**Background**

A firm rents out robot handling cells to factories by the week. Each cell needs a pneumatic parallel gripper. The grippers are moved from robot to robot, bumped into fixtures and often greased late. The firm wants one unit that fits all its cells and that its own workshop can look after.

**Goals**

- Two jaws move together about a fixed centre, 8 mm each, in about 0.05 s.
- Size class 35: the piston thrust of a 35 mm round bore.
- At 6 bar, 245 N opening force on each jaw.
- Hold a 2.3 kg part by friction alone, with a friction coefficient of 0.1 and a safety factor of 2.
- Carry a static pull of 2000 N on one jaw, along the gripper's mounting axis.
- Vertical play of a jaw no more than 0.05 mm.
- Greasing without dismantling; seals changed with hand tools.

**Constraints**

- 1,000 units a year.
- No more than 110 mm long with the jaws open, 47 mm wide and 55 mm high; no more than 550 g.
- Filtered air at 3 to 8 bar from the cell's own valve, through M5 ports or, without hoses, through the mounting plate.
- Dry, dusty workshops at 5 to 60 °C; IP40.
- Robot side: four holes on 52 x 32 mm, for M4 screws from the jaw side or M5 from the robot side, or two M5 cross screws 52 mm apart; 7 mm centring sleeves.
- Finger side: on top of each jaw, two M6 threads 16 mm apart with 9 mm sleeves; on its end, two M5 threads 13 mm apart with 7 mm sleeves.
- End positions read by the firm's 4 mm round cylinder switches.
- The maker builds pneumatic equipment. It has sheet-metal, machining, grinding and assembly shops, and suppliers for castings, extrusions, mouldings, heat treatment, coatings, seals and standard parts.

The designer's answer:

**What the jaws must deliver**

The friction grip sets the closing force: 2.3 kg x 9.81 x 2 / (2 x 0.1) = 226 N per jaw. Opening asks for 245 N. The 2000 N pull is worst with the jaw fully open, when its outer top screw lies beyond the housing and the midpoint of the two top screws is 34.5 mm from centre. The 8 bar supply sets the loads inside.

**One piston and a wedge**

Two pistons lying along the jaw travel could push directly. They would need racks and a pinion to keep the jaws together, whose teeth touch on lines and wear fast in dust with late greasing. I use one upright piston that lifts a double wedge. Its two ramps are one piece of steel, so the jaws stay in step, within 0.13 mm of play at each ramp.

The ramp angle is a trade between force and height. I choose 10 mm of piston travel for 8 mm of jaw travel, a ramp 38.7° from the piston axis.

- At 45° the piston travel falls to 8 mm, but with friction of 0.1 each jaw gets only about 200 N.
- At 0.6 mm of jaw travel per mm of lift, the stroke grows by 3.3 mm. That is needed once in the cylinder and once above the wedge, so the height goes from 50 to 56.7 mm, over the limit.

**Fitting a 35 mm bore beside the switches**

A 35 mm circle has 962 mm². The switch grooves reach 4.3 mm into each broad face. A round bore needs a body 46.4 mm wide to leave 1.7 mm of wall behind them, which only just fits and adds mass. An oval bore of 30 x 38.5 mm has the same area and leaves the same 1.7 mm in a body 42 mm wide. The price is an oval piston, which cannot be turned, and a bore that must be milled and honed along an oval path.

Thrust at 6 bar is 962 x 0.6 = 577 N opening. The 9.44 mm rod takes 70 mm² off the other side, so closing gives 535 N. With 20 N lost in the seals and friction of 0.1 at ramp and guide:

- opening: (577 - 20) / 2 / tan(38.7° + 5.7°) - 28 = 257 N per jaw
- closing: (535 - 20) / 2 / tan(38.7° + 5.7°) - 26 = 238 N per jaw

Both figures are before a finger tilts its jaw and adds friction.

**A guide that survives bumps**

Ball guides run more freely, but a blow dents their races and dust needs wipers. I use a plain T-slot, 22 mm wide and 11 mm high, with hardened steel jaws on hard-anodised aluminium.

Under the 2000 N pull on an open jaw, I assume that only the last 13.5 mm of the slot's lips carries. Each 10 mm side wall then bends with 1000 N at a 7.4 mm lever. About 9 mm of its length is left beside the mounting-screw bore, which gives 49 MPa of bending and 11 MPa of tension. 6061-T6 yields at about 275 MPa. The screw bores leave only 1 mm of wall on each side, so the slot's walls are weakest here.

The jaw foot has 0.05 mm of play across and 0.02 mm in height. Jaws are sorted into grades to hold the second figure. The neck has 0.2 mm and does not guide.

**Hooks that also pull**

Gripping on the outside of a part needs the wedge to pull. Each side of it carries a T-shaped hook, 9.5 mm wide on a 4 mm web, in an oblique T-slot in the jaw. The outer face pushes the jaw open and two inner faces pull it shut. The hooks also keep the jaws in the housing.

The worst pull is at 8 bar, jaws open, with one jaw taking the whole 713 N. The force square to the ramp is 1015 N on about 22.5 mm², or 45 MPa. That pressure suits case-hardened 16MnCr5 for both pieces; repeated bending of the jaw's lips at their sharp corners is still to be worked out.

**Keeping the rod upright**

One jaw loaded alone at 6 bar pushes the wedge sideways with 577 / tan 44.4° = 590 N. A phosphor bronze bush in the cylinder's roof and a PTFE band round the piston take it. I estimate up to 24 MPa in the bush and 8 MPa on the band at 6 bar, and a third more at 8 bar.

The bush closes the rod seal's groove from above. Pressed in, it would have to be pulled and replaced to reach the seal, so it screws out: a 14 mm pilot centres it in its boss, and an M15 x 1 thread above holds it in the cylinder's roof. Both fit in its 5.5 mm length and take no height. The thread leaves the boss 1 mm of wall, or 50 mm², where it joins the roof. The bush's side load at 8 bar, 32 MPa on 52 mm² or 1670 N, shears that wall with 33 MPa.

The piston is dished round the boss that holds the seal and the lower part of the bush, which saves height. The dish floor meets this boss as the upper stop. The piston's hub meets the base plate as the lower stop.

**Air, switches and grease**

Two M5 ports lie 40 mm apart in one broad face. Slanted drillings join each to a second M5 port in the base, plugged until a mounting plate feeds it. At 0.05 s a stroke, the air in a 2 mm drilling moves at 9.6 cm³ / 0.05 s / 3.14 mm² = 61 m/s, far below the speed of sound.

Four magnets in the piston face four switch grooves. Nothing inside is electric, and switch cables run down the grooves. A grease nipple and two plugged grease ports reach the wedge chamber through shallow channels in the slot's walls. A third plugged port takes sealing air for dusty places.

**Making 1,000 a year**

The housing is milled from 6061-T6 bar. A casting would still need its bore, slot and ports machined, and pores could leak between the drillings. Hard anodising gives the bore and guide their wear surface; the bore is then honed and the guide lapped.

Jaws are milled with grinding stock, case-hardened, ground and blackened. The wedge's rod is turned and its hooks are milled, then it is hardened and ground. Piston and base plate are milled and anodised, the bush is turned and threaded and gets two milled notches for its key, and the cover is laser-cut from 2 mm stainless 304. The bush's key is turned, milled and hardened. Screws, plugs, seals, band, magnets, nipple, ball plug and the check valves with their hand vents are bought.

**Putting it together from above and below**

1. Fit the nipple, ball plug and base port plugs.
2. Lay the rod seal in from above and screw the bush down over it.
3. Slide both jaws in until each stands 11 mm out from closed.
4. Lower the wedge. The rod finds the bush, then the hooks drop into the jaws and draw them in.
5. Push the piston in from below with its magnets, seal and band, and fit its M5 screw and sealing washer.
6. Fit the base plate, then grease the chamber and fit the cover and upper plugs.

**Check against the brief**

- Travel of 8 mm per jaw, together: in step, but missed by the play at the ramp, 10 x 0.8 - 0.13 = 7.87 mm; the piston's stroke must grow by 0.2 mm at the same ramp angle.
- Stroke in 0.05 s: to be tested with check valves in both air lines, since they slow the air.
- Size class 35: met, 962 mm².
- 245 N opening: to be tested; 257 N worked, only 12 N in hand for finger tilt.
- 2.3 kg by friction: to be tested; 238 N worked against 226 N at 6 bar. Long fingers will lower it. At 3 bar it is missed, with (268 - 20) / 2 / tan 44.4° - 12 = 115 N; the firm must say whether it holds such parts below 6 bar, which would take a larger piston.
- 2000 N on one jaw: to be tested; about 60 MPa worked in the housing wall, with local peaks and the mounting screws left out, which must be added to the sum first.
- Vertical play: met, 0.02 mm in the guide and about 0.03 mm at the outer end of an open jaw, of 0.05 mm allowed.
- Size: met, 96 x 42 x 50 mm with the jaws open, within 110 x 47 x 55 mm.
- Mass: met, under 500 g against 550 g.
- 3 to 8 bar: leakage and movement to be tested at both ends.
- Hose or hose-free air: met; without hoses, the base plugs move to the side ports and the mounting plate needs two face O-rings.
- 5 to 60 °C: to be tested, above all the seals; the bush is held by its thread, not by a press fit that warmth would loosen.
- IP40: to be tested; the gap under the cover is 0.3 mm.
- Bumps and late greasing: to be tested, for dents and wear in the guide.
- Robot and finger interfaces and the fit of the switches: met, with the threads and spacings asked for and 4.2 mm grooves; the switching signal is to be tested. The cross holes run through the upright ones, so only one way of mounting is used at a time.
- Greasing without dismantling: met.
- Seals with hand tools: met; for the rod seal, the bush screws out upward once the wedge and jaws are out. Its two-lug key of hardened steel comes with the gripper, but isn't in the model yet.
- 1,000 a year: not shown; milling, turning and sheet work need no casting tools, but the hours, above all for honing the oval bore, have to be set against the shops' capacity.

Three more points stay open. There is no spring, so the gripper alone loses its grip when the air fails, and the part can then fall on someone. Every gripper therefore comes with a kit for both air lines: a pilot-operated check valve for each, to be fitted close to the gripper, with a hand vent for the trapped air. The instructions forbid running without it. Its valves have yet to be chosen and added to the parts list. How long it holds a 2.3 kg part against leakage has to be tested; if too briefly, the cylinder needs a spring. The end stops are metal on metal; their blows with the heaviest fingers must be calculated, and may call for buffers on the piston. The jaw's oblique slot has sharp inner corners, left by its cutter, where a radius would be stronger. Before release it needs a cutter with rounded corners, and hooks with their edges eased to clear them.

design.py (build123d, millimetres) builds the pieces and their assembly, and ends with product, the parts list, where each made piece names the folder of its shop programs. Its other words: bodies: what moves as one, the first standing still; joins: how the copies of a body hold; joints: a tree, each at 0 in the pose drawn; flexible: thin and springy; stops: copies that meet at the end of a range; loops: pins that close a linkage; order: each copy with the way it comes from, and how far; show: about six seconds of the product at work; stands: false if it is held, hung or bolted down; mounted: what a wall, door or bench holds; along: threaded on before the wire is fixed; part_of: the larger machine; in_place: wound, tied or threaded where it sits; carries: the load of its use; yearly: how many are made in a year; spec: the ratings, loads, sizes and flows of such a product; aside: pushed off its place meanwhile; drives: what moves each axis; tools: tool points with their payload; tolerances: datums, sizes and fits that matter, by piece.

FILE: design.py
"""Pneumatic two-jaw parallel gripper with T-slot guide, size 35: an oval piston lifts a hooked wedge that spreads both jaws."""

import math

from build123d import *


# Threads: major diameter, pitch, tap drill
M3, M5, M6 = 3, 5, 6
PITCH = {M3: 0.5, M5: 0.8, M6: 1.0}
TAP_DRILL = {M3: 2.5, M5: 4.2, M6: 5.0}
DRILL_POINT = 140
RUN_OUT = 2  # pitches of drilled hole beyond a thread
EDGE = 0.3  # edge break and lead-in
SEAT_EDGE = 0.2  # lead-in of a centring sleeve's seat

# Motion
JAW_STROKE = 8
PISTON_STROKE = 10
SLOPE = JAW_STROKE / PISTON_STROKE
RAMP = math.degrees(math.atan(SLOPE))  # from the piston's axis
OPENING = 0.8
LIFT = OPENING / SLOPE

# Housing: X across, Y along the jaws' travel
LENGTH, WIDTH, HEIGHT = 80, 42, 49
END_R = 100
BASE_L, STEP_Z = 64, 21
CORNER = 0.4
NECK_W, FOOT_W, FOOT_H, SLOT_Z = 12, 22, 11, 31
ROOT_R = 0.6  # at the roots of the jaw's neck and the wedge's hooks; the slot's lips are chamfered as much
SLOT_LEAD = 0.9  # depth of the 30 degree lead-in for the jaws, from the crown of each end
POCKET_W, POCKET_L, POCKET_R, POCKET_Z = 11, 35, 3.5, 28.7  # room for the wedge under the slot
CHANNEL_L, CHANNEL_H = 43, 3.5

# Mounting: M4 from above, M5 from below or across; seats 7 H8 for ZBH-7 centring sleeves
MOUNT_X, MOUNT_Y = 32, 52
MOUNT_BORE_D = 8
MOUNT_BORE_Z, MOUNT_THREAD = 30, 11
SLEEVE_D, SLEEVE_DEPTH = 7, 1.6
CROSS_D, CROSS_SEAT_DEPTH = 5.3, 2.1
CROSS_BORE_D, CROSS_BORE_DEPTH = 10, 9  # for ISO 4762 M5 heads, from the +X face
DOWEL_D, DOWEL_PITCH = 4, 40  # 4 H7 for ISO 2338 dowels, in the -X face
DOWEL_DEPTH = 6

# Cylinder: an oval with the area of a 35 bore, its hard coat honed to Ra 0.4
BORE_W, BORE_L = 30, 38.5
BORE_LEAD = 0.7  # depth of the 30 degree lead-in for the seals
ROD_D = 9.5  # the rod that an AS568-012 X-ring is made for
X_CORD, X_GROOVE_W, X_GLAND = 1.78, 2.2, 1.5
O_CORD, O_GROOVE_W, O_GLAND = 1.5, 2, 1.15

# Air: M5 ports in the +X face, each with the flat land that an ISO 16030 fitting seals on
PORT_Y, PORT_Z, PORT_THREAD = 20, 10.5, 5.5
BASE_PORT_X, BASE_PORT_Y, BASE_PORT_THREAD, BASE_PORT_DEPTH = 3, 26.6, 6.5, 10  # spare ports for a hose-free mounting
FACE_SEAL_D, FACE_SEAL_DEPTH = 8, 1.1  # for the O-rings 5 x 1.5 that seal them to the adapter plate
BASE_PLUG_L, BASE_PLUG_SINK = 4, FACE_SEAL_DEPTH + 0.2
DUCT_D, LONG_DUCT_D = 2, 2.5
RISER_X, RISER_Y = 9, -19  # where the closing air arrives under the roof
NOTCH_D, NOTCH_H, NOTCH_DEPTH = 10, 1.5, 2.8  # lets it into the bore
FEED_X, FEED_Z = -9, 8  # from the far end face: lets the opening air in over the base plate
FEED_JOIN_Y = 26  # where the far port's drilling meets it
EXPANDER_D, EXPANDER_L = 4, 4  # the ball expander that shuts its mouth

# Grease and sealing air
GREASE_Y, GREASE_Z, SERVICE_PLUG_SINK = 5.5, 37, 0.6
SERVICE_THREAD, PLUG_L = 7.5, 5
NIPPLE_Y, NIPPLE_Z = -8, 36  # in the +X face, beside the central sealing-air port
NIPPLE_D, NIPPLE_L, NIPPLE_HEAD_D, NIPPLE_HEAD_H, NIPPLE_SEAT_D = 6, 6.5, 8, 1.5, 8.2  # DIN 3405 drive-in nipple
GALLERY_D, GALLERY_H, GALLERY_DEPTH = 20, 5, 0.7  # joins the ports of each flank to the wedge chamber
GALLERY_X = (FOOT_W - GALLERY_D) / 2 + GALLERY_DEPTH

# C-slots for 4 mm round cylinder switches
SENSOR_PITCH, SENSOR_D, SENSOR_MOUTH, SENSOR_SINK = 7, 4.2, 3.1, 2.2
SENSOR_END_Z, SENSOR_END_D, SENSOR_END_DEPTH = 30, 4, 4
SENSOR_BORE_Z = SENSOR_END_Z - 0.5

# Cover
COVER_W, COVER_L, COVER_R, COVER_PROUD = 28, 26, 4, 0.5
COVER_T, COVER_GAP = 2, 0.25  # thick enough for the countersinks, let into a seat
COVER_Z = HEIGHT + COVER_PROUD - COVER_T
COVER_SCREW_X, COVER_SCREW_Y, COVER_SCREW_L = 20, 18, 5
COVER_THREAD, COVER_HOLE_DEPTH = 3.8, 4.6  # blind and flat-bottomed, so that the guide's ceiling stays whole
CLEAR_M3, SINK_M3 = 3.4, 6.72  # ISO 10642

# Base plate
PLATE_T, PLATE_GAP = 3, 0.1
PLATE_NOTCH_L, PLATE_NOTCH_DEPTH, PLATE_NOTCH_R = 12, 4.6, 2.2
SPIGOT_H, SPIGOT_PLAY = 4, 0.1
RECESS_D, RECESS_DEPTH = 24, 1.5  # its floor stops the piston's hub
WELL_D, WELL_DEPTH = 11, 5.6  # room for the piston screw's head
PLATE_SCREW_X, PLATE_SCREW_Y, PLATE_SCREW_L, PLATE_THREAD = 33, 26, 8, 6.5

# Piston, dished round the boss of the rod's bearing; heights from the underside of its hub
PISTON_H, PISTON_PLAY = 9.5, 0.4  # only the band and the seal touch the bore
HUB_D, HUB_H = 23, 2
DISH_D, DISH_Z = 18, 4
PILOT_D, PILOT_DEPTH = 9.6, 1.5  # loose on the rod: the band centres the piston before its screw is tightened
BAND_W, BAND_T, BAND_Z = 2.5, 1.55, 4.15  # groove for a 2.5 x 1.55 guide strip
BAND_PLAY, BAND_GAP = 0.08, 2
PISTON_SEAL_Z = 7.3
CLEAR_M5, PISTON_SCREW_L = 5.5, 12
WASHER_D, WASHER_BORE, WASHER_T, WASHER_LIP = 9, 5.7, 1, 0.2
MAGNET_D, MAGNET_H, MAGNET_X = 3, 4, 11  # one behind each sensor groove
MAGNET_SEAT_D, MAGNET_SEAT_DEPTH = 3.1, 4.2
AIR_GAP = 0.5  # over the rim at the upper stop
PISTON_Z = CHANNEL_H + SPIGOT_H - RECESS_DEPTH  # at its lower stop
ROOF_Z = PISTON_Z + PISTON_H + PISTON_STROKE + AIR_GAP

# Rod bearing: a bronze bush, screwed down onto a shoulder in a boss under the roof, closes the seal's groove from above
# One jaw loaded alone, at 6 bar and friction 0.1, presses the bush with 9 to 24 MPa and the guide band with 8 at most
BOSS_D, BOSS_Z = 17, PISTON_Z + DISH_Z + PISTON_STROKE  # its face is the upper stop
ROD_HOLE_D, GLAND_FLOOR = 9.8, 0.8
GLAND_D = ROD_D + 2 * X_GLAND
BUSH_D, BUSH_L, BUSH_PLAY = 14, 5.5, 0.02  # the pilot, js7 in a 14 H7 seat
BUSH_THREAD_D, BUSH_PILOT, BUSH_RUN_OUT = 15, 3, 0.5  # M15 x 1 above the pilot, milled into the top of the seat
KEY_NOTCH_W, KEY_NOTCH_H, KEY_NOTCH_DEPTH = 2.2, 1.5, 1.6  # for a two-lug key
BUSH_LEAD, BUSH_SEAL_EDGE = 0.4, 0.1
BUSH_WAY_D = 16  # lets the bush and its key through the neck of the T-slot
ROD_SEAL_Z = BOSS_Z + GLAND_FLOOR + X_GROOVE_W / 2
BUSH_Z = ROD_SEAL_Z + X_GROOVE_W / 2

# Wedge, its ramp faces measured square to themselves from the middle of the head's top
ROD_L, ROD_PLAY, ROD_THREAD = 20.5, 0.06, 10
ROD_LEAD = 0.8  # length of the 30 degree lead-in for the seal
RELIEF_D, RELIEF_W = 9.2, 0.8  # stays above the bush's bearing face
HEAD_L, HEAD_W, HEAD_H, WEB_W = 30, 9.5, 8, 4
PUSH_FACE, PULL_FACE, LIP_BACK, CORE_FACE = 9, 5, 2, 1.6
HOOK_PLAY, HOOK_LEAD = 0.1, 0.5
HOOK_OUTER, HOOK_INNER = PUSH_FACE - HOOK_PLAY / 2, PULL_FACE + HOOK_PLAY / 2
WEDGE_Z = PISTON_Z + DISH_Z - PILOT_DEPTH  # jaws closed
WEDGE_H = ROD_L + HEAD_H

# Jaw: Y from the gripper's middle when closed, Z from the slot's floor
COAT_GROWTH = 0.01  # of the hard coat on each face of the slot, once it is lapped
SIDE_PLAY, HEIGHT_PLAY = 0.05, 0.02
JAW_FOOT_W, JAW_FOOT_H = FOOT_W - 2 * COAT_GROWTH - SIDE_PLAY, FOOT_H - 2 * COAT_GROWTH - HEIGHT_PLAY
NECK_PLAY = 0.2  # the foot alone guides
JAW_H, JAW_STEP_Y = 19, 13.5
JAW_INNER_Y, JAW_TAIL_H = 1, 16.2
HOOK_SLOT_W, WEB_SLOT_W = 9.8, 5.5  # the lips clear the root radii of the hook
MOUTH_Y, MOUTH_Z = 4.5, 12.4  # a step in the tail opens the oblique slot wider than the hook's sole
HOOKING_OFFSET = 11  # of each jaw from closed, within 0.5, at which the wedge drops straight in
HOOK_TOP = WEDGE_Z + WEDGE_H - SLOT_Z
FINGER_Y, FINGER_PITCH, END_PITCH = 26.5, 16, 13
FINGER_SEAT_D, FINGER_SEAT_DEPTH = 9, 2.1  # 9 H8 for ZBH-9 centring sleeves
FINGER_THREAD, END_THREAD = 10, 9

ON_FLOOR = (Align.CENTER, Align.CENTER, Align.MIN)
HANGING = (Align.CENTER, Align.CENTER, Align.MAX)
TAN_30 = math.tan(math.radians(30))


def grid(dx, dy):
    """The corners of a centred rectangle, in order round it."""
    return [(sx * dx / 2, sy * dy / 2) for sx, sy in ((-1, -1), (1, -1), (1, 1), (-1, 1))]


MOUNTS = grid(MOUNT_X, MOUNT_Y)
COVER_SCREWS = grid(COVER_SCREW_X, COVER_SCREW_Y)
PLATE_SCREWS = grid(PLATE_SCREW_X, PLATE_SCREW_Y)
SENSORS = grid(WIDTH - 2 * SENSOR_SINK, SENSOR_PITCH)
PORTS = [(WIDTH / 2, side * PORT_Y, PORT_Z) for side in (-1, 1)]
BASE_PORTS = [(-side * BASE_PORT_X, side * BASE_PORT_Y, 0) for side in (-1, 1)]
FEED_MOUTH = (FEED_X, BASE_L / 2, FEED_Z)
MAGNETS = grid(2 * MAGNET_X, SENSOR_PITCH)
FINGER_HOLES = [(0, FINGER_Y + side * FINGER_PITCH / 2) for side in (-1, 1)]
BORE_CENTRE_Y = (BORE_L - BORE_W) / 2
NOTCH_WAY = Vector(RISER_X, RISER_Y + BORE_CENTRE_Y).normalized()
NOTCH_AT = Vector(0, -BORE_CENTRE_Y) + NOTCH_WAY * (BORE_W / 2 + NOTCH_DEPTH - NOTCH_D / 2)
THROUGH_WALL = (WIDTH - FOOT_W) / 2 + 1


def point_length(d):
    """Length of a drill's point."""
    return d / 2 / math.tan(math.radians(DRILL_POINT / 2))


def drilled_for(size, thread):
    """Full-diameter depth of the hole for a blind thread."""
    return thread + RUN_OUT * PITCH[size]


def drillings():
    """Mouth, end and diameter of each air drilling. Those behind a port slant through the middle of its thread."""
    plug = Vector(BASE_PORTS[0]) + Vector(0, 0, BASE_PLUG_SINK + BASE_PLUG_L / 2)
    notch = Vector(RISER_X, RISER_Y, ROOF_Z - NOTCH_H / 2)
    riser = lambda z: plug + (notch - plug) * ((z - plug.Z) / (notch.Z - plug.Z))
    out = [(riser(FACE_SEAL_DEPTH), notch, DUCT_D), (Vector(FEED_MOUTH), Vector(FEED_X, BORE_W / 2, FEED_Z), DUCT_D)]
    for port, end, d in zip(PORTS, (riser(PORT_Z), Vector(FEED_X, FEED_JOIN_Y, FEED_Z)), (DUCT_D, LONG_DUCT_D)):
        middle = Vector(port) - Vector(PORT_THREAD / 2, 0, 0)
        out.append((middle + (middle - end) * (PORT_THREAD / 2 / (middle.X - end.X)), end, d))
    return out


def ramp_y(face, below):
    """Y of a ramp face, so far below the top of the wedge."""
    return face / math.cos(math.radians(RAMP)) + SLOPE * below


def ramp_band(inner, outer, top, z0, z1):
    """Corners (y, z) of the band between two ramp faces from z0 to z1, with the wedge's top at top."""
    return [(ramp_y(face, top - z), z) for face, z in ((inner, z0), (outer, z0), (outer, z1), (inner, z1))]


def mouths(points, outward):
    """Places for holes or screws in a face that looks outward."""
    return [Plane(point, z_dir=outward).location for point in points]


def hole_shape(d, depth, *steps, lead=0):
    """A drilled hole down from z = 0 with its point, wider steps (d, depth) and a 45 degree lead-in."""
    with BuildPart(mode=Mode.PRIVATE) as hole:
        with BuildSketch(Plane.XZ):
            Polygon((0, 0), (0, -depth - point_length(d)), (d / 2, -depth), (d / 2, 0), align=None)
            for step_d, step_depth in steps:
                Rectangle(step_d / 2, step_depth, align=(Align.MIN, Align.MAX))
            if lead:
                r = max([d, *(step[0] for step in steps)]) / 2
                Polygon((0, 0), (r, -lead), (r + lead, 0), align=None)
        revolve(axis=Axis.Z)
    return hole.part


def tapped_shape(size, thread, *steps, lead=0):
    return hole_shape(TAP_DRILL[size], drilled_for(size, thread), (size, thread), *steps, lead=lead)


def oval(less=0):
    """The bore's outline, smaller across by less."""
    with BuildSketch(mode=Mode.PRIVATE) as outline:
        SlotOverall(BORE_L - less, BORE_W - less, rotation=90)
    return outline.sketch


def make_housing():
    up, down, front, back, far = (0, 0, 1), (0, 0, -1), (-1, 0, 0), (1, 0, 0), (0, 1, 0)
    sleeve_seat = hole_shape(CROSS_D, WIDTH / 2 + 1, (SLEEVE_D, CROSS_SEAT_DEPTH), lead=SEAT_EDGE / 2)
    head_seat = hole_shape(CROSS_D, WIDTH / 2 + 1, (CROSS_BORE_D, CROSS_BORE_DEPTH), lead=SEAT_EDGE)
    service_port = hole_shape(TAP_DRILL[M5], THROUGH_WALL, (M5, SERVICE_THREAD))
    holes = [
        (mouths([(x, y, 0) for x, y in MOUNTS], down),
         hole_shape(TAP_DRILL[M5], MOUNT_BORE_Z + 1, (M5, MOUNT_THREAD), (SLEEVE_D, SLEEVE_DEPTH), lead=SEAT_EDGE)),
        (mouths([(-WIDTH / 2, s * MOUNT_Y / 2, STEP_Z) for s in (-1, 1)], front), sleeve_seat),
        (mouths([(WIDTH / 2, s * MOUNT_Y / 2, STEP_Z) for s in (-1, 1)], back), head_seat),
        (mouths([(-WIDTH / 2, s * DOWEL_PITCH / 2, STEP_Z) for s in (-1, 1)], front), hole_shape(DOWEL_D, DOWEL_DEPTH)),
        (mouths([(x, y, HEIGHT) for x, y in MOUNTS], up), hole_shape(TAP_DRILL[M5], HEIGHT - MOUNT_BORE_Z, (MOUNT_BORE_D, HEIGHT - MOUNT_BORE_Z), lead=SEAT_EDGE)),
        (mouths([(x, y, CHANNEL_H) for x, y in PLATE_SCREWS], down), tapped_shape(M3, PLATE_THREAD)),
        (mouths([(-WIDTH / 2, s * GREASE_Y, GREASE_Z) for s in (-1, 1)], front), service_port),
        (mouths([(WIDTH / 2, 0, NIPPLE_Z)], back), service_port),
        (mouths([(WIDTH / 2, NIPPLE_Y, NIPPLE_Z)], back), hole_shape(NIPPLE_D, THROUGH_WALL, (NIPPLE_SEAT_D, NIPPLE_HEAD_H))),
        (mouths(PORTS, back), tapped_shape(M5, PORT_THREAD)),
        (mouths(BASE_PORTS, down), hole_shape(TAP_DRILL[M5], BASE_PORT_DEPTH, (M5, BASE_PORT_THREAD), (FACE_SEAL_D, FACE_SEAL_DEPTH))),
        (mouths([FEED_MOUTH], far), hole_shape(EXPANDER_D, EXPANDER_L)),
        *[(mouths([mouth], mouth - end), hole_shape(d, (end - mouth).length)) for mouth, end, d in drillings()],
    ]
    with BuildPart() as housing:
        # Guide block with convex ends, on the shorter cylinder block
        with BuildSketch(Plane.XY.offset(STEP_Z)) as guide:
            Rectangle(WIDTH, LENGTH + 2)
            for side in (-1, 1):
                with Locations((0, side * (LENGTH / 2 - END_R))):
                    Circle(END_R, mode=Mode.INTERSECT)
            chamfer(guide.vertices(), CORNER)
        extrude(amount=HEIGHT - STEP_Z)
        with BuildSketch() as base:
            Rectangle(WIDTH, BASE_L)
            chamfer(base.vertices(), CORNER)
        extrude(amount=STEP_Z)
        levels = housing.edges().group_by(Axis.Z)
        chamfer(levels[0] + levels[-1], EDGE)

        # T-slot with a lead-in at both mouths
        with BuildSketch(Plane.XZ) as slot:
            with Locations((0, SLOT_Z)):
                Rectangle(FOOT_W, FOOT_H, align=(Align.CENTER, Align.MIN))
                Rectangle(NECK_W, JAW_H, align=(Align.CENTER, Align.MIN))
            chamfer(slot.vertices().sort_by_distance((0, SLOT_Z + FOOT_H))[:2], ROOT_R)
        extrude(amount=LENGTH, both=True, mode=Mode.SUBTRACT)
        for turn in (0, 180):
            extrude(Rot(0, 0, turn) * Pos(0, SLOT_LEAD - LENGTH / 2, 0) * slot.sketch, amount=SLOT_LEAD + EDGE, taper=-30, mode=Mode.SUBTRACT)

        # Cover seat, wedge pocket and grease galleries
        with BuildSketch(Plane.XY.offset(COVER_Z)):
            RectangleRounded(COVER_W + 2 * COVER_GAP, COVER_L + 2 * COVER_GAP, COVER_R + COVER_GAP)
        extrude(amount=COVER_T, mode=Mode.SUBTRACT)
        with BuildSketch(Plane.XY.offset(POCKET_Z)):
            RectangleRounded(POCKET_W, POCKET_L, POCKET_R)
        extrude(amount=SLOT_Z - POCKET_Z, mode=Mode.SUBTRACT)
        with BuildSketch(Plane.XY.offset(GREASE_Z)):
            with Locations((GALLERY_X, 0), (-GALLERY_X, 0)):
                SlotCenterToCenter(2 * GREASE_Y, GALLERY_D, rotation=90)
        extrude(amount=GALLERY_H / 2, both=True, mode=Mode.SUBTRACT)

        # Channel for the base plate, oval bore and air notch
        Box(WIDTH, CHANNEL_L, CHANNEL_H, align=ON_FLOOR, mode=Mode.SUBTRACT)
        extrude(oval(), amount=ROOF_Z, mode=Mode.SUBTRACT)
        extrude(Pos(0, 0, CHANNEL_H) * oval(-2 * BORE_LEAD * TAN_30), amount=2 * BORE_LEAD, taper=30, mode=Mode.SUBTRACT)
        with Locations((NOTCH_AT.X, NOTCH_AT.Y, ROOF_Z)):
            Cylinder(NOTCH_D / 2, NOTCH_H, align=HANGING, mode=Mode.SUBTRACT)

        # Boss with the rod hole and the seats of the seal and the bush
        with Locations((0, 0, BOSS_Z)):
            Cylinder(BOSS_D / 2, ROOF_Z - BOSS_Z, align=ON_FLOOR)
        with BuildSketch(Plane.XZ):
            hole, gland, seat, way = ROD_HOLE_D / 2, GLAND_D / 2, BUSH_D / 2, BUSH_WAY_D / 2
            thread, thread_z = BUSH_THREAD_D / 2, BUSH_Z + BUSH_PILOT - BUSH_RUN_OUT
            Polygon((0, BOSS_Z), (hole, BOSS_Z), (hole, BOSS_Z + GLAND_FLOOR), (gland, BOSS_Z + GLAND_FLOOR),
                    (gland, BUSH_Z - SEAT_EDGE), (gland + SEAT_EDGE, BUSH_Z), (seat, BUSH_Z), (seat, thread_z),
                    (thread, thread_z), (thread, POCKET_Z - EDGE), (thread + EDGE, POCKET_Z), (way, POCKET_Z), (way, HEIGHT), (0, HEIGHT), align=None)
        revolve(axis=Axis.Z, mode=Mode.SUBTRACT)

        # Sensor grooves with keyhole ends
        groove = hole_shape(SENSOR_D, SENSOR_BORE_Z)
        with Locations(*mouths([(x, y, 0) for x, y in SENSORS], down)):
            add(groove, mode=Mode.SUBTRACT)
        for side in (-1, 1):
            broad_face = Plane.YZ.offset(side * WIDTH / 2)
            with BuildSketch(broad_face):
                with GridLocations(SENSOR_PITCH, 0, 2, 1):
                    Rectangle(SENSOR_MOUTH, SENSOR_END_Z, align=(Align.CENTER, Align.MIN))
            extrude(amount=-side * SENSOR_SINK, mode=Mode.SUBTRACT)
            with BuildSketch(broad_face):
                with Locations((0, SENSOR_END_Z)), GridLocations(SENSOR_PITCH, 0, 2, 1):
                    Circle(SENSOR_END_D / 2)
            extrude(amount=-side * SENSOR_END_DEPTH, mode=Mode.SUBTRACT)

        # Blind threads for the cover, mounting holes, ports and air drillings
        with Locations(*[(x, y, COVER_Z) for x, y in COVER_SCREWS]):
            Cylinder(TAP_DRILL[M3] / 2, COVER_HOLE_DEPTH, align=HANGING, mode=Mode.SUBTRACT)
            Cylinder(M3 / 2, COVER_THREAD, align=HANGING, mode=Mode.SUBTRACT)
        for places, shape in holes:
            with Locations(*places):
                add(shape, mode=Mode.SUBTRACT)
    return housing.part


def make_jaw():
    finger_hole = tapped_shape(M6, FINGER_THREAD, (FINGER_SEAT_D, FINGER_SEAT_DEPTH), lead=SEAT_EDGE)
    end_hole = tapped_shape(M5, END_THREAD, (SLEEVE_D, SLEEVE_DEPTH), lead=SEAT_EDGE)
    with BuildPart() as jaw:
        with BuildSketch(Plane.XZ.offset(-JAW_INNER_Y)) as section:
            with Locations((0, FOOT_H / 2)):
                Rectangle(JAW_FOOT_W, JAW_FOOT_H)
                chamfer(section.vertices(), EDGE)
                Rectangle(NECK_W - NECK_PLAY, JAW_H - FOOT_H / 2, align=(Align.CENTER, Align.MIN))
            fillet(section.vertices().sort_by_distance((0, FOOT_H))[:2], ROOT_R)
        extrude(amount=JAW_INNER_Y - LENGTH / 2)
        chamfer(jaw.edges().group_by(Axis.Y)[0], EDGE)

        # The tail passes under the cover, and steps down at the mouth of the oblique slot
        with Locations((0, 0, JAW_TAIL_H)):
            Box(NECK_W, 2 * JAW_STEP_Y, JAW_H, align=ON_FLOOR, mode=Mode.SUBTRACT)
        with Locations((0, 0, MOUTH_Z)):
            Box(NECK_W, 2 * MOUTH_Y, JAW_H, align=ON_FLOOR, mode=Mode.SUBTRACT)
        chamfer(jaw.edges().group_by(Axis.Z)[-1] + jaw.edges().group_by(Axis.Y)[-1], SEAT_EDGE)

        # The slot cutter leaves sharp corners where a radius would be better
        # Oblique T-slot: room for the wedge's core, its web and its hook
        for inner, outer, width in ((-JAW_H, LIP_BACK, HOOK_SLOT_W), (LIP_BACK, PULL_FACE, WEB_SLOT_W), (PULL_FACE, PUSH_FACE, HOOK_SLOT_W)):
            with BuildSketch(Plane.YZ):
                Polygon(*ramp_band(inner, outer, HOOK_TOP, 0, JAW_H), align=None)
            extrude(amount=width / 2, both=True, mode=Mode.SUBTRACT)

        # Finger threads with sleeve seats, in the top and in the end
        with Locations(*[(x, y, JAW_H) for x, y in FINGER_HOLES]):
            add(finger_hole, mode=Mode.SUBTRACT)
        with Locations(*mouths([(s * END_PITCH / 2, LENGTH / 2, FOOT_H / 2) for s in (-1, 1)], (0, 1, 0))):
            add(end_hole, mode=Mode.SUBTRACT)
    return jaw.part


def make_wedge():
    with BuildPart() as wedge:
        with Locations((0, 0, ROD_L)):
            Box(HEAD_W, HEAD_L, HEAD_H, align=ON_FLOOR)

        # Ramps that push the jaws open
        with BuildSketch(Plane.YZ):
            Polygon(*ramp_band(HOOK_OUTER, HEAD_L, WEDGE_H, ROD_L, WEDGE_H), align=None)
            mirror(about=Plane.YZ)
        extrude(amount=HEAD_W, both=True, mode=Mode.SUBTRACT)

        # Grooves in both flanks leave the hooks that pull them shut
        for side in (-1, 1):
            with BuildSketch(Plane.YZ.offset(side * WEB_W / 2)):
                Polygon(*ramp_band(CORE_FACE, HOOK_INNER, WEDGE_H, ROD_L, WEDGE_H), align=None)
                mirror(about=Plane.YZ)
            extrude(amount=side * HEAD_W, mode=Mode.SUBTRACT)
        floors = wedge.edges().filter_by(Plane.YZ).filter_by_position(Axis.X, -WEB_W / 2 - EDGE, WEB_W / 2 + EDGE)
        fillet(floors.filter_by(Axis.Y, reverse=True), ROOT_R)

        # Lead-ins round the soles of the hooks
        soles = wedge.edges().group_by(Axis.Z)[0]
        chamfer([edge for edge in soles if abs(edge.center().Y) > ramp_y(HOOK_INNER, HEAD_H) + HOOK_LEAD], HOOK_LEAD)

        # Rod with a lead-in for its seal, a grinding relief and the thread for the piston screw
        with BuildSketch(Plane.XZ):
            r = (ROD_D - ROD_PLAY) / 2
            Polygon((0, 0), (r - ROD_LEAD * TAN_30, 0), (r, ROD_LEAD), (r, ROD_L - RELIEF_W),
                    (RELIEF_D / 2, ROD_L - RELIEF_W + (r - RELIEF_D / 2) / TAN_30), (RELIEF_D / 2, ROD_L), (0, ROD_L), align=None)
        revolve(axis=Axis.Z)
        add(tapped_shape(M5, ROD_THREAD), rotation=(180, 0, 0), mode=Mode.SUBTRACT)
    return wedge.part


def make_rod_bush():
    with BuildPart() as bush:
        with BuildSketch(Plane.XZ):
            bore, r, thread = ROD_D / 2, (BUSH_D - BUSH_PLAY) / 2, BUSH_THREAD_D / 2
            Polygon((bore + BUSH_SEAL_EDGE, 0), (r - BUSH_LEAD * TAN_30, 0), (r, BUSH_LEAD), (r, BUSH_PILOT),
                    (thread - EDGE, BUSH_PILOT), (thread, BUSH_PILOT + EDGE), (thread, BUSH_L - EDGE), (thread - EDGE, BUSH_L),
                    (bore + EDGE, BUSH_L), (bore, BUSH_L - EDGE), (bore, BUSH_SEAL_EDGE), align=None)
        revolve(axis=Axis.Z)

        # Notches for the key, clear of the bore
        with Locations(*[(side * BUSH_THREAD_D / 2, 0, BUSH_L) for side in (-1, 1)]):
            Box(2 * KEY_NOTCH_DEPTH, KEY_NOTCH_W, KEY_NOTCH_H, align=HANGING, mode=Mode.SUBTRACT)
    return bush.part


def make_piston():
    pilot = hole_shape(CLEAR_M5, PISTON_H, (PILOT_D, PILOT_DEPTH), lead=SEAT_EDGE)
    with BuildPart() as piston:
        # Rim with the grooves for the guide band and the seal
        extrude(Pos(0, 0, HUB_H) * oval(PISTON_PLAY), amount=PISTON_H - HUB_H)
        chamfer(piston.edges().filter_by(Plane.XY), EDGE)
        for z, width, less in ((BAND_Z, BAND_W, 2 * BAND_T + BAND_PLAY), (PISTON_SEAL_Z, X_GROOVE_W, 2 * X_GLAND)):
            extrude(Pos(0, 0, z) * (oval() - oval(less)), amount=width / 2, both=True, mode=Mode.SUBTRACT)

        # The hub and the floor of the dish are the end stops, and let the air reach both faces of the rim
        Cylinder(HUB_D / 2, HUB_H, align=ON_FLOOR)
        with Locations((0, 0, DISH_Z)):
            Cylinder(DISH_D / 2, PISTON_H, align=ON_FLOOR, mode=Mode.SUBTRACT)
            add(pilot, mode=Mode.SUBTRACT)
        with Locations(*[(x, y, PISTON_H) for x, y in MAGNETS]):
            Cylinder(MAGNET_SEAT_D / 2, MAGNET_SEAT_DEPTH, align=HANGING, mode=Mode.SUBTRACT)
        chamfer(piston.edges(Select.LAST).group_by(Axis.Z)[-1], SEAT_EDGE)
    return piston.part


def make_guide_band():
    """A length of guide strip as it lies round the piston; the gap lets the air through to the seal."""
    with BuildPart() as band:
        extrude(oval(BAND_PLAY) - oval(2 * BAND_T + BAND_PLAY), amount=(BAND_W - BAND_PLAY) / 2, both=True)
        with Locations((BORE_W / 2, 0, 0)):
            Box(BORE_W / 2, BAND_GAP, BAND_W, mode=Mode.SUBTRACT)
    return band.part


def make_base_plate():
    """Z = 0 is the face that bears on the housing."""
    with BuildPart() as plate:
        with BuildSketch() as outline:
            Rectangle(WIDTH, CHANNEL_L - 2 * PLATE_GAP)
            chamfer(outline.vertices(), CORNER)
            with GridLocations(WIDTH, 0, 2, 1):
                RectangleRounded(2 * PLATE_NOTCH_DEPTH, PLATE_NOTCH_L, PLATE_NOTCH_R, mode=Mode.SUBTRACT)
        extrude(amount=-PLATE_T)
        chamfer(plate.edges().group_by(Axis.Z)[-1], SEAT_EDGE)
        extrude(oval(SPIGOT_PLAY), amount=SPIGOT_H)
        chamfer(plate.edges().group_by(Axis.Z)[-1], EDGE)
        extrude(Pos(0, 0, SPIGOT_H / 2) * (oval() - oval(2 * O_GLAND)), amount=O_GROOVE_W / 2, both=True, mode=Mode.SUBTRACT)
        with Locations((0, 0, SPIGOT_H)):
            Cylinder(RECESS_D / 2, RECESS_DEPTH, align=HANGING, mode=Mode.SUBTRACT)
            Cylinder(WELL_D / 2, WELL_DEPTH, align=HANGING, mode=Mode.SUBTRACT)
        with Locations(*mouths([(x, y, -PLATE_T) for x, y in PLATE_SCREWS], (0, 0, -1))):
            CounterSinkHole(CLEAR_M3 / 2, SINK_M3 / 2, counter_sink_angle=90)
    return plate.part


def make_cover():
    with BuildPart() as cover:
        with BuildSketch():
            RectangleRounded(COVER_W, COVER_L, COVER_R)
        extrude(amount=COVER_T)
        with Locations(*[(x, y, COVER_T) for x, y in COVER_SCREWS]):
            CounterSinkHole(CLEAR_M3 / 2, SINK_M3 / 2, counter_sink_angle=90)
    return cover.part


def make_countersunk_screw(length):
    """ISO 10642 M3."""
    r, head_h, tip, key, socket = M3 / 2, (SINK_M3 - M3) / 2, 0.3, 2, 1.3
    with BuildPart() as screw:
        with BuildSketch(Plane.XZ):
            Polygon((0, 0), (0, -length), (r - tip, -length), (r, tip - length), (r, -head_h), (SINK_M3 / 2, 0), align=None)
        revolve(axis=Axis.Z)
        with BuildSketch():
            RegularPolygon(key / 2, 6, major_radius=False)
        extrude(amount=-socket, mode=Mode.SUBTRACT)
    return screw.part


def make_piston_screw():
    """ISO 7380 M5."""
    head_d, head_h, rim_h, crown_d, dome_r, key, socket = 9.5, 2.75, 0.4, 3.8, 5, 3, 1.6
    with BuildPart() as screw:
        Cylinder(M5 / 2, PISTON_SCREW_L, align=HANGING)
        chamfer(screw.edges().sort_by(Axis.Z)[0], 0.5)
        with BuildSketch(Plane.XZ):
            with BuildLine():
                Polyline((crown_d / 2, head_h), (0, head_h), (0, 0), (head_d / 2, 0), (head_d / 2, rim_h))
                RadiusArc((crown_d / 2, head_h), (head_d / 2, rim_h), dome_r)
            make_face()
        revolve(axis=Axis.Z)
        with BuildSketch(Plane.XY.offset(head_h)):
            RegularPolygon(key / 2, 6, major_radius=False)
        extrude(amount=-socket, mode=Mode.SUBTRACT)
    return screw.part


def make_plug(length):
    """ISO 4026 M5."""
    key, socket = 2.5, 0.4 * length
    with BuildPart() as plug:
        Cylinder(M5 / 2, length, align=HANGING)
        chamfer(plug.edges().filter_by(GeomType.CIRCLE), 0.5)
        with BuildSketch():
            RegularPolygon(key / 2, 6, major_radius=False)
        extrude(amount=-socket, mode=Mode.SUBTRACT)
    return plug.part


def make_grease_nipple():
    """Cup nipple with a barbed shank; its ball and spring are inside the unit."""
    r, cup_r, mouth_r, cup_depth, barb, root = NIPPLE_D / 2, 3.5, 0.9, 1.4, 0.04, 0.15
    rib = (NIPPLE_L - NIPPLE_HEAD_H) / 3
    barbs = [point for k in range(3) for point in ((r - root, k * rib - NIPPLE_L), (r + barb, (k + 0.6) * rib - NIPPLE_L), (r + barb, (k + 1) * rib - NIPPLE_L))]
    with BuildPart() as nipple:
        with BuildSketch(Plane.XZ):
            Polygon((0, -cup_depth), (0, -NIPPLE_L), *barbs, (NIPPLE_HEAD_D / 2, -NIPPLE_HEAD_H), (NIPPLE_HEAD_D / 2, 0),
                    (cup_r, 0), (mouth_r, -cup_depth), align=None)
        revolve(axis=Axis.Z)
        with Locations((0, 0, -cup_depth - mouth_r / 2)):
            Sphere(mouth_r)
    return nipple.part


def make_ball_plug():
    """Expander as set: it slips into its seat, and the ball then spreads its sleeve against the wall."""
    ball_d, ball_sink, mouth_d, bite = 3, 0.2, 2.4, 0.01
    with BuildPart() as plug:
        Cylinder(EXPANDER_D / 2 + bite, EXPANDER_L, align=HANGING)
        chamfer(plug.edges().sort_by(Axis.Z)[0], SEAT_EDGE)
        Cylinder(mouth_d / 2, ball_d / 2, align=HANGING, mode=Mode.SUBTRACT)
        with Locations((0, 0, -ball_sink - ball_d / 2)):
            Sphere(ball_d / 2)
    return plug.part


def make_magnet():
    with BuildPart() as magnet:
        Cylinder(MAGNET_D / 2, MAGNET_H, align=ON_FLOOR)
        chamfer(magnet.edges().filter_by(GeomType.CIRCLE), SEAT_EDGE)
    return magnet.part


def make_sealing_washer():
    """A steel ring with a bonded rubber seal, whose thin centring lip lies on the screw."""
    with BuildPart() as washer:
        Cylinder(WASHER_D / 2, WASHER_T, align=ON_FLOOR)
        Hole(WASHER_BORE / 2)
        with Locations((0, 0, WASHER_T / 2)):
            Cylinder(WASHER_BORE / 2, WASHER_LIP)
        Hole(M5 / 2)
    return washer.part


def x_section():
    """The four-lobed section of an X-ring."""
    lobe = 0.4 * X_CORD
    with BuildSketch(mode=Mode.PRIVATE) as section:
        Rectangle(0.8 * X_CORD, 0.8 * X_CORD)
        with GridLocations(X_CORD - lobe, X_CORD - lobe, 2, 2):
            Circle(lobe / 2)
    return section.sketch


def oval_ring(section, gland):
    """A ring as it lies in the middle of a gland along the bore's wall."""
    with BuildPart() as ring:
        with BuildSketch(Plane.XZ):
            with Locations(((BORE_W - gland) / 2, 0)):
                add(section)
        extrude(amount=BORE_CENTRE_Y, both=True)
        revolve(ring.faces().sort_by(Axis.Y)[-1], Axis((0, BORE_CENTRE_Y, 0), (0, 0, 1)), 180)
        add(ring.part, rotation=(0, 0, 180))
    return ring.part


def make_piston_seal():
    return oval_ring(x_section(), X_GLAND)


def make_base_seal():
    return oval_ring(Circle(O_CORD / 2), O_GLAND)


def make_rod_seal():
    section = x_section()
    with BuildPart() as seal:
        with BuildSketch(Plane.XZ):
            with Locations(((ROD_D + X_GLAND) / 2, 0)):
                add(section)
        revolve(axis=Axis.Z)
    return seal.part


if __name__ == "__main__":
    jaw, magnet, plug, base_plug = make_jaw(), make_magnet(), make_plug(PLUG_L), make_plug(BASE_PLUG_L)
    cover_screw, base_screw = make_countersunk_screw(COVER_SCREW_L), make_countersunk_screw(PLATE_SCREW_L)
    piston_z = PISTON_Z + LIFT
    washer_z = piston_z - WASHER_T
    magnet_z = piston_z + PISTON_H - MAGNET_SEAT_DEPTH
    plug_x = WIDTH / 2 - SERVICE_PLUG_SINK
    assembly = Compound(children=[
        Location((0, 0, 0)) * make_housing(),  # Housing-1
        Location((0, OPENING, SLOT_Z)) * jaw,  # Jaw-1
        Location((0, -OPENING, SLOT_Z), (0, 0, 180)) * jaw,  # Jaw-2
        Location((0, 0, WEDGE_Z + LIFT)) * make_wedge(),  # Wedge-1
        Location((0, 0, piston_z)) * make_piston(),  # Piston-1
        Location((0, 0, piston_z + PISTON_SEAL_Z)) * make_piston_seal(),  # Piston seal-1
        Location((0, 0, piston_z + BAND_Z)) * make_guide_band(),  # Guide band-1
        *[Location((x, y, magnet_z)) * magnet for x, y in MAGNETS],  # Magnet
        Location((0, 0, washer_z)) * make_sealing_washer(),  # Sealing washer-1
        Location((0, 0, washer_z), (180, 0, 0)) * make_piston_screw(),  # Piston screw-1
        Location((0, 0, ROD_SEAL_Z)) * make_rod_seal(),  # Rod seal-1
        Location((0, 0, BUSH_Z)) * make_rod_bush(),  # Rod bush-1
        Location((0, 0, CHANNEL_H)) * make_base_plate(),  # Base plate-1
        Location((0, 0, CHANNEL_H + SPIGOT_H / 2)) * make_base_seal(),  # Base seal-1
        *[Location((x, y, CHANNEL_H - PLATE_T), (180, 0, 0)) * base_screw for x, y in PLATE_SCREWS],  # Base screw
        Location((0, 0, COVER_Z)) * make_cover(),  # Cover-1
        *[Location((x, y, COVER_Z + COVER_T)) * cover_screw for x, y in COVER_SCREWS],  # Cover screw
        *[Location((-plug_x, side * GREASE_Y, GREASE_Z), (0, -90, 0)) * plug for side in (-1, 1)],  # Grease plug
        Location((plug_x, 0, NIPPLE_Z), (0, 90, 0)) * plug,  # Sealing-air plug-1
        Location((WIDTH / 2, NIPPLE_Y, NIPPLE_Z), (0, 90, 0)) * make_grease_nipple(),  # Grease nipple-1
        *[Location((x, y, BASE_PLUG_SINK), (180, 0, 0)) * base_plug for x, y, _ in BASE_PORTS],  # Base port plug
        Location(FEED_MOUTH, (-90, 0, 0)) * make_ball_plug(),  # Ball plug-1
    ])

BORE_AREA = math.pi * BORE_W**2 / 4 + BORE_W * (BORE_L - BORE_W)
RATED_BAR, MOST_BAR = 6, 8
JAW_LOAD = 2000
CLOSED, OPEN = -LIFT, PISTON_STROKE - LIFT
HOOK_Y, HOOK_Z = ramp_y((PUSH_FACE + PULL_FACE) / 2, HEAD_H / 2), WEDGE_Z + LIFT + WEDGE_H - HEAD_H / 2
MAGNET_COPIES = [f"Magnet-{n + 1}" for n in range(len(MAGNETS))]

product = {
    "name": "Pneumatic parallel gripper, T-slot guide, size 35",
    "yearly": 1000,
    "pieces": {
        "Housing": {"folder": "housing", "material": "aluminium 6061-T6", "finish": "anodised aluminium"},
        "Jaw": {"folder": "jaw", "material": "case-hardening steel 16MnCr5", "finish": "blackened steel"},
        "Wedge": {"folder": "wedge", "material": "case-hardening steel 16MnCr5", "finish": "steel"},
        "Rod bush": {"folder": "rod_bush", "material": "phosphor bronze", "finish": "bronze"},
        "Piston": {"folder": "piston", "material": "aluminium 6061-T6", "finish": "anodised aluminium"},
        "Base plate": {"folder": "base_plate", "material": "aluminium 6061-T6", "finish": "anodised aluminium"},
        "Cover": {"folder": "cover", "material": "stainless steel 304", "finish": "stainless steel"},
        "Cover screw": {"bought": f"ISO10642 M3x{COVER_SCREW_L}", "finish": "zinc steel"},
        "Base screw": {"bought": f"ISO10642 M3x{PLATE_SCREW_L}", "finish": "zinc steel"},
        "Piston screw": {"bought": f"ISO7380 M5x{PISTON_SCREW_L}"},
        "Grease plug": {"bought": f"ISO4026 M5x{PLUG_L}", "finish": "stainless steel"},
        "Sealing-air plug": {"bought": f"ISO4026 M5x{PLUG_L}", "finish": "stainless steel"},
        "Base port plug": {"bought": f"ISO4026 M5x{BASE_PLUG_L}", "finish": "stainless steel"},
        "Grease nipple": {"bought": "cup grease nipple DIN 3405 D1a, drive-in 6", "material": "steel", "finish": "zinc steel", "grams": 1.2},
        "Ball plug": {"bought": f"ball expander sealing plug {EXPANDER_D} x {EXPANDER_L}", "material": "steel", "finish": "zinc steel", "grams": 0.35},
        "Magnet": {"bought": f"MAGNET {MAGNET_D}x{MAGNET_H}"},
        "Sealing washer": {"bought": "self-centring bonded sealing washer M5, 5.7 x 9 x 1", "material": "steel", "finish": "zinc steel", "grams": 0.3},
        "Guide band": {"bought": f"carbon-filled PTFE guide strip {BAND_W} x {BAND_T}, cut to length", "material": "PTFE", "finish": "dark grey plastic", "grams": 0.8, "flexible": True},
        # The rings are drawn with their free section, into the faces that squeeze them by 14, 14 and 22 %
        "Piston seal": {"bought": "X-ring 31.47 x 1.78 NBR 70", "material": "rubber NBR", "finish": "black rubber", "grams": 0.35},
        "Rod seal": {"bought": "X-ring 9.25 x 1.78 NBR 70", "material": "rubber NBR", "finish": "black rubber", "grams": 0.11},
        "Base seal": {"bought": "O-ring 32 x 1.5 NBR 70", "material": "rubber NBR", "finish": "black rubber", "grams": 0.23},
    },
    "bodies": {
        "housing": ["Housing-1"],
        "piston": ["Piston-1", "Wedge-1", "Piston seal-1", "Guide band-1", *MAGNET_COPIES, "Sealing washer-1", "Piston screw-1"],
        "far jaw": ["Jaw-1"],
        "near jaw": ["Jaw-2"],
    },
    "joins": [*[[magnet, "Piston-1", "glue"] for magnet in MAGNET_COPIES], ["Rod bush-1", "Housing-1", "glue"],
              ["Ball plug-1", "Housing-1", "press"], ["Grease nipple-1", "Housing-1", "press"]],
    # The closing air lifts the rod seal against the bush, which its thread holds down and its pilot centres
    "tolerances": {"Rod bush": {"features": [{"at": [(BUSH_D - BUSH_PLAY) / 2, 0, BUSH_PILOT / 2], "size": "js7", "ra": 0.8}]}},
    "joints": [
        {"name": "piston", "type": "slide", "on": "housing", "moves": "piston", "at": [0, 0, BUSH_Z + BUSH_L / 2], "axis": [0, 0, 1], "range": [CLOSED, OPEN]},
        *[{"name": name, "type": "slide", "on": "housing", "moves": name, "at": [0, side * FINGER_Y, SLOT_Z + FOOT_H / 2],
           "axis": [0, side, 0], "range": [-OPENING, JAW_STROKE - OPENING]} for name, side in (("far jaw", 1), ("near jaw", -1))],
    ],
    "loops": [{"between": [name, "piston"], "type": "slot", "at": [0, side * HOOK_Y, HOOK_Z], "axis": [1, 0, 0], "along": [0, -side * SLOPE, 1]}
              for name, side in (("far jaw", 1), ("near jaw", -1))],
    "stops": [
        {"joint": "piston", "at": CLOSED, "between": ["Piston-1", "Base plate-1"]},
        {"joint": "piston", "at": OPEN, "between": ["Piston-1", "Housing-1"]},
    ],
    # Supply: air at 3 to 8 bar from the host's 5/2 valve; the far port opens, the near port closes. Nothing inside is electric.
    # The ratings are for opening; the rod takes 7 % off them in closing. Without air, only the check valves of the supplied kit keep the grip.
    "drives": [{"joint": "piston", "by": ["Housing-1", "Piston-1"], "rated": round(BORE_AREA * RATED_BAR / 10),
                "peak": round(BORE_AREA * MOST_BAR / 10), "speed": 200, "brake": False}],
    "tools": [{"on": "Jaw-1", "at": [0, FINGER_Y + OPENING, SLOT_Z + JAW_H], "payload_kg": 2.3}],
    "order": [
        {"put": ["Housing-1"]},
        {"put": ["Grease nipple-1"], "from": [1, 0, 0], "travel": 15},
        {"put": ["Ball plug-1"], "from": [0, 1, 0], "travel": 15},
        # The five screw plugs go in with anaerobic sealant, which also locks them
        {"put": ["Base port plug-1", "Base port plug-2"], "from": [0, 0, -1], "travel": 10},
        {"put": ["Rod seal-1"], "from": [0, 0, 1], "travel": 35},
        # The bush is screwed down at 3 N m, with a drop of low-strength threadlocker that its key can break
        {"put": ["Rod bush-1"], "from": [0, 0, 1], "travel": 35},
        {"put": ["Jaw-1"], "from": [0, 1, 0], "travel": 45},
        {"put": ["Jaw-2"], "from": [0, -1, 0], "travel": 45},
        # The rod finds the bush first; each hook then drops into its jaw's mouth, lands on the lips and draws the jaw in from where it was set
        {"put": ["Wedge-1"], "from": [0, 0, 1], "travel": 45,
         "aside": {"Jaw-1": [0, HOOKING_OFFSET - OPENING, 0], "Jaw-2": [0, OPENING - HOOKING_OFFSET, 0]}},
        {"group": "piston", "steps": [
            {"put": ["Piston-1"]},
            # All four magnets go in with the north pole up, so that the fields of each pair add at the grooves
            {"put": MAGNET_COPIES, "from": [0, 0, 1], "travel": 10},
            {"put": ["Piston seal-1"], "from": [0, 0, 1], "travel": 10},
            {"put": ["Guide band-1"], "in_place": "wound"}]},
        {"put": ["@piston"], "from": [0, 0, -1], "travel": 25},
        # The washer's rubber lip keeps it on the screw, which goes in with threadlocker at 4 N m, which keeps the piston under the rod below 0.6 of yield
        {"group": "screw", "steps": [{"put": ["Piston screw-1"]}, {"put": ["Sealing washer-1"], "from": [0, 0, 1], "travel": 15}]},
        {"put": ["@screw"], "from": [0, 0, -1], "travel": 30},
        {"group": "base", "steps": [{"put": ["Base plate-1"]}, {"put": ["Base seal-1"], "from": [0, 0, 1], "travel": 10}]},
        {"put": ["@base"], "from": [0, 0, -1], "travel": 15},
        # Base screws at 1 N m and cover screws at 0.6 N m, with threadlocker
        {"put": [f"Base screw-{n}" for n in (1, 2, 3, 4)], "from": [0, 0, -1], "travel": 15},
        {"put": ["Cover-1"], "from": [0, 0, 1], "travel": 10},
        {"put": [f"Cover screw-{n}" for n in (1, 2, 3, 4)], "from": [0, 0, 1], "travel": 15},
        {"put": ["Grease plug-1", "Grease plug-2"], "from": [-1, 0, 0], "travel": 12},
        {"put": ["Sealing-air plug-1"], "from": [1, 0, 0], "travel": 12},
    ],
    "show": [
        {"move": {"piston": OPEN}, "seconds": 1.2},
        {"move": {"piston": CLOSED}, "seconds": 1.2},
        {"move": {"piston": OPEN}, "seconds": 0.8},
        {"move": {"piston": CLOSED}, "seconds": 0.8},
        {"move": {"piston": OPEN}, "seconds": 0.8},
        {"move": {"piston": 0}, "seconds": 1.2},
    ],
    "carries": [{"on": ["Jaw-1"], "newtons": JAW_LOAD}, {"on": ["Jaw-2"], "newtons": JAW_LOAD}],
    "stands": False,
    "mounted": ["Housing-1"],
    "part_of": "robot arm",
    "spec": {
        "size": [WIDTH, LENGTH + 2 * OPENING, SLOT_Z + JAW_H],
        "grams": 490,
        "ip": 40,
        "mates": [["Housing-1", "M5"], ["Jaw-1", "M6"], ["Jaw-2", "M6"]],
        # Each jaw gets half of the piston's thrust
        "work": [{"drive": "piston", "by": "fluid", "out": name, "travel": JAW_STROKE, "newtons": 245, "rated": round(BORE_AREA * RATED_BAR / 10 / 2)}
                 for name in ("far jaw", "near jaw")],
        "loads": [{"in": "Housing-1", "bar": MOST_BAR}, {"joint": "piston", "newtons": round(BORE_AREA * MOST_BAR / 10)},
                  {"on": "Jaw-1", "newtons": JAW_LOAD, "way": [0, 0, 1], "at": [0, FINGER_Y + OPENING, SLOT_Z + JAW_H]}],
        # Each port leads to a closed chamber, and the air leaves the way it came; "out" is a point in that chamber
        "flows": [
            {"of": "air", "bar": MOST_BAR, "in": [WIDTH / 2 - 1, PORT_Y, PORT_Z], "out": [0, BORE_W / 2, PISTON_Z + HUB_H], "bore": 1.5},
            {"of": "air", "bar": MOST_BAR, "in": [WIDTH / 2 - 1, -PORT_Y, PORT_Z], "out": [0, -BORE_W / 2, ROOF_Z - AIR_GAP / 2], "bore": 1.5},
        ],
    },
}
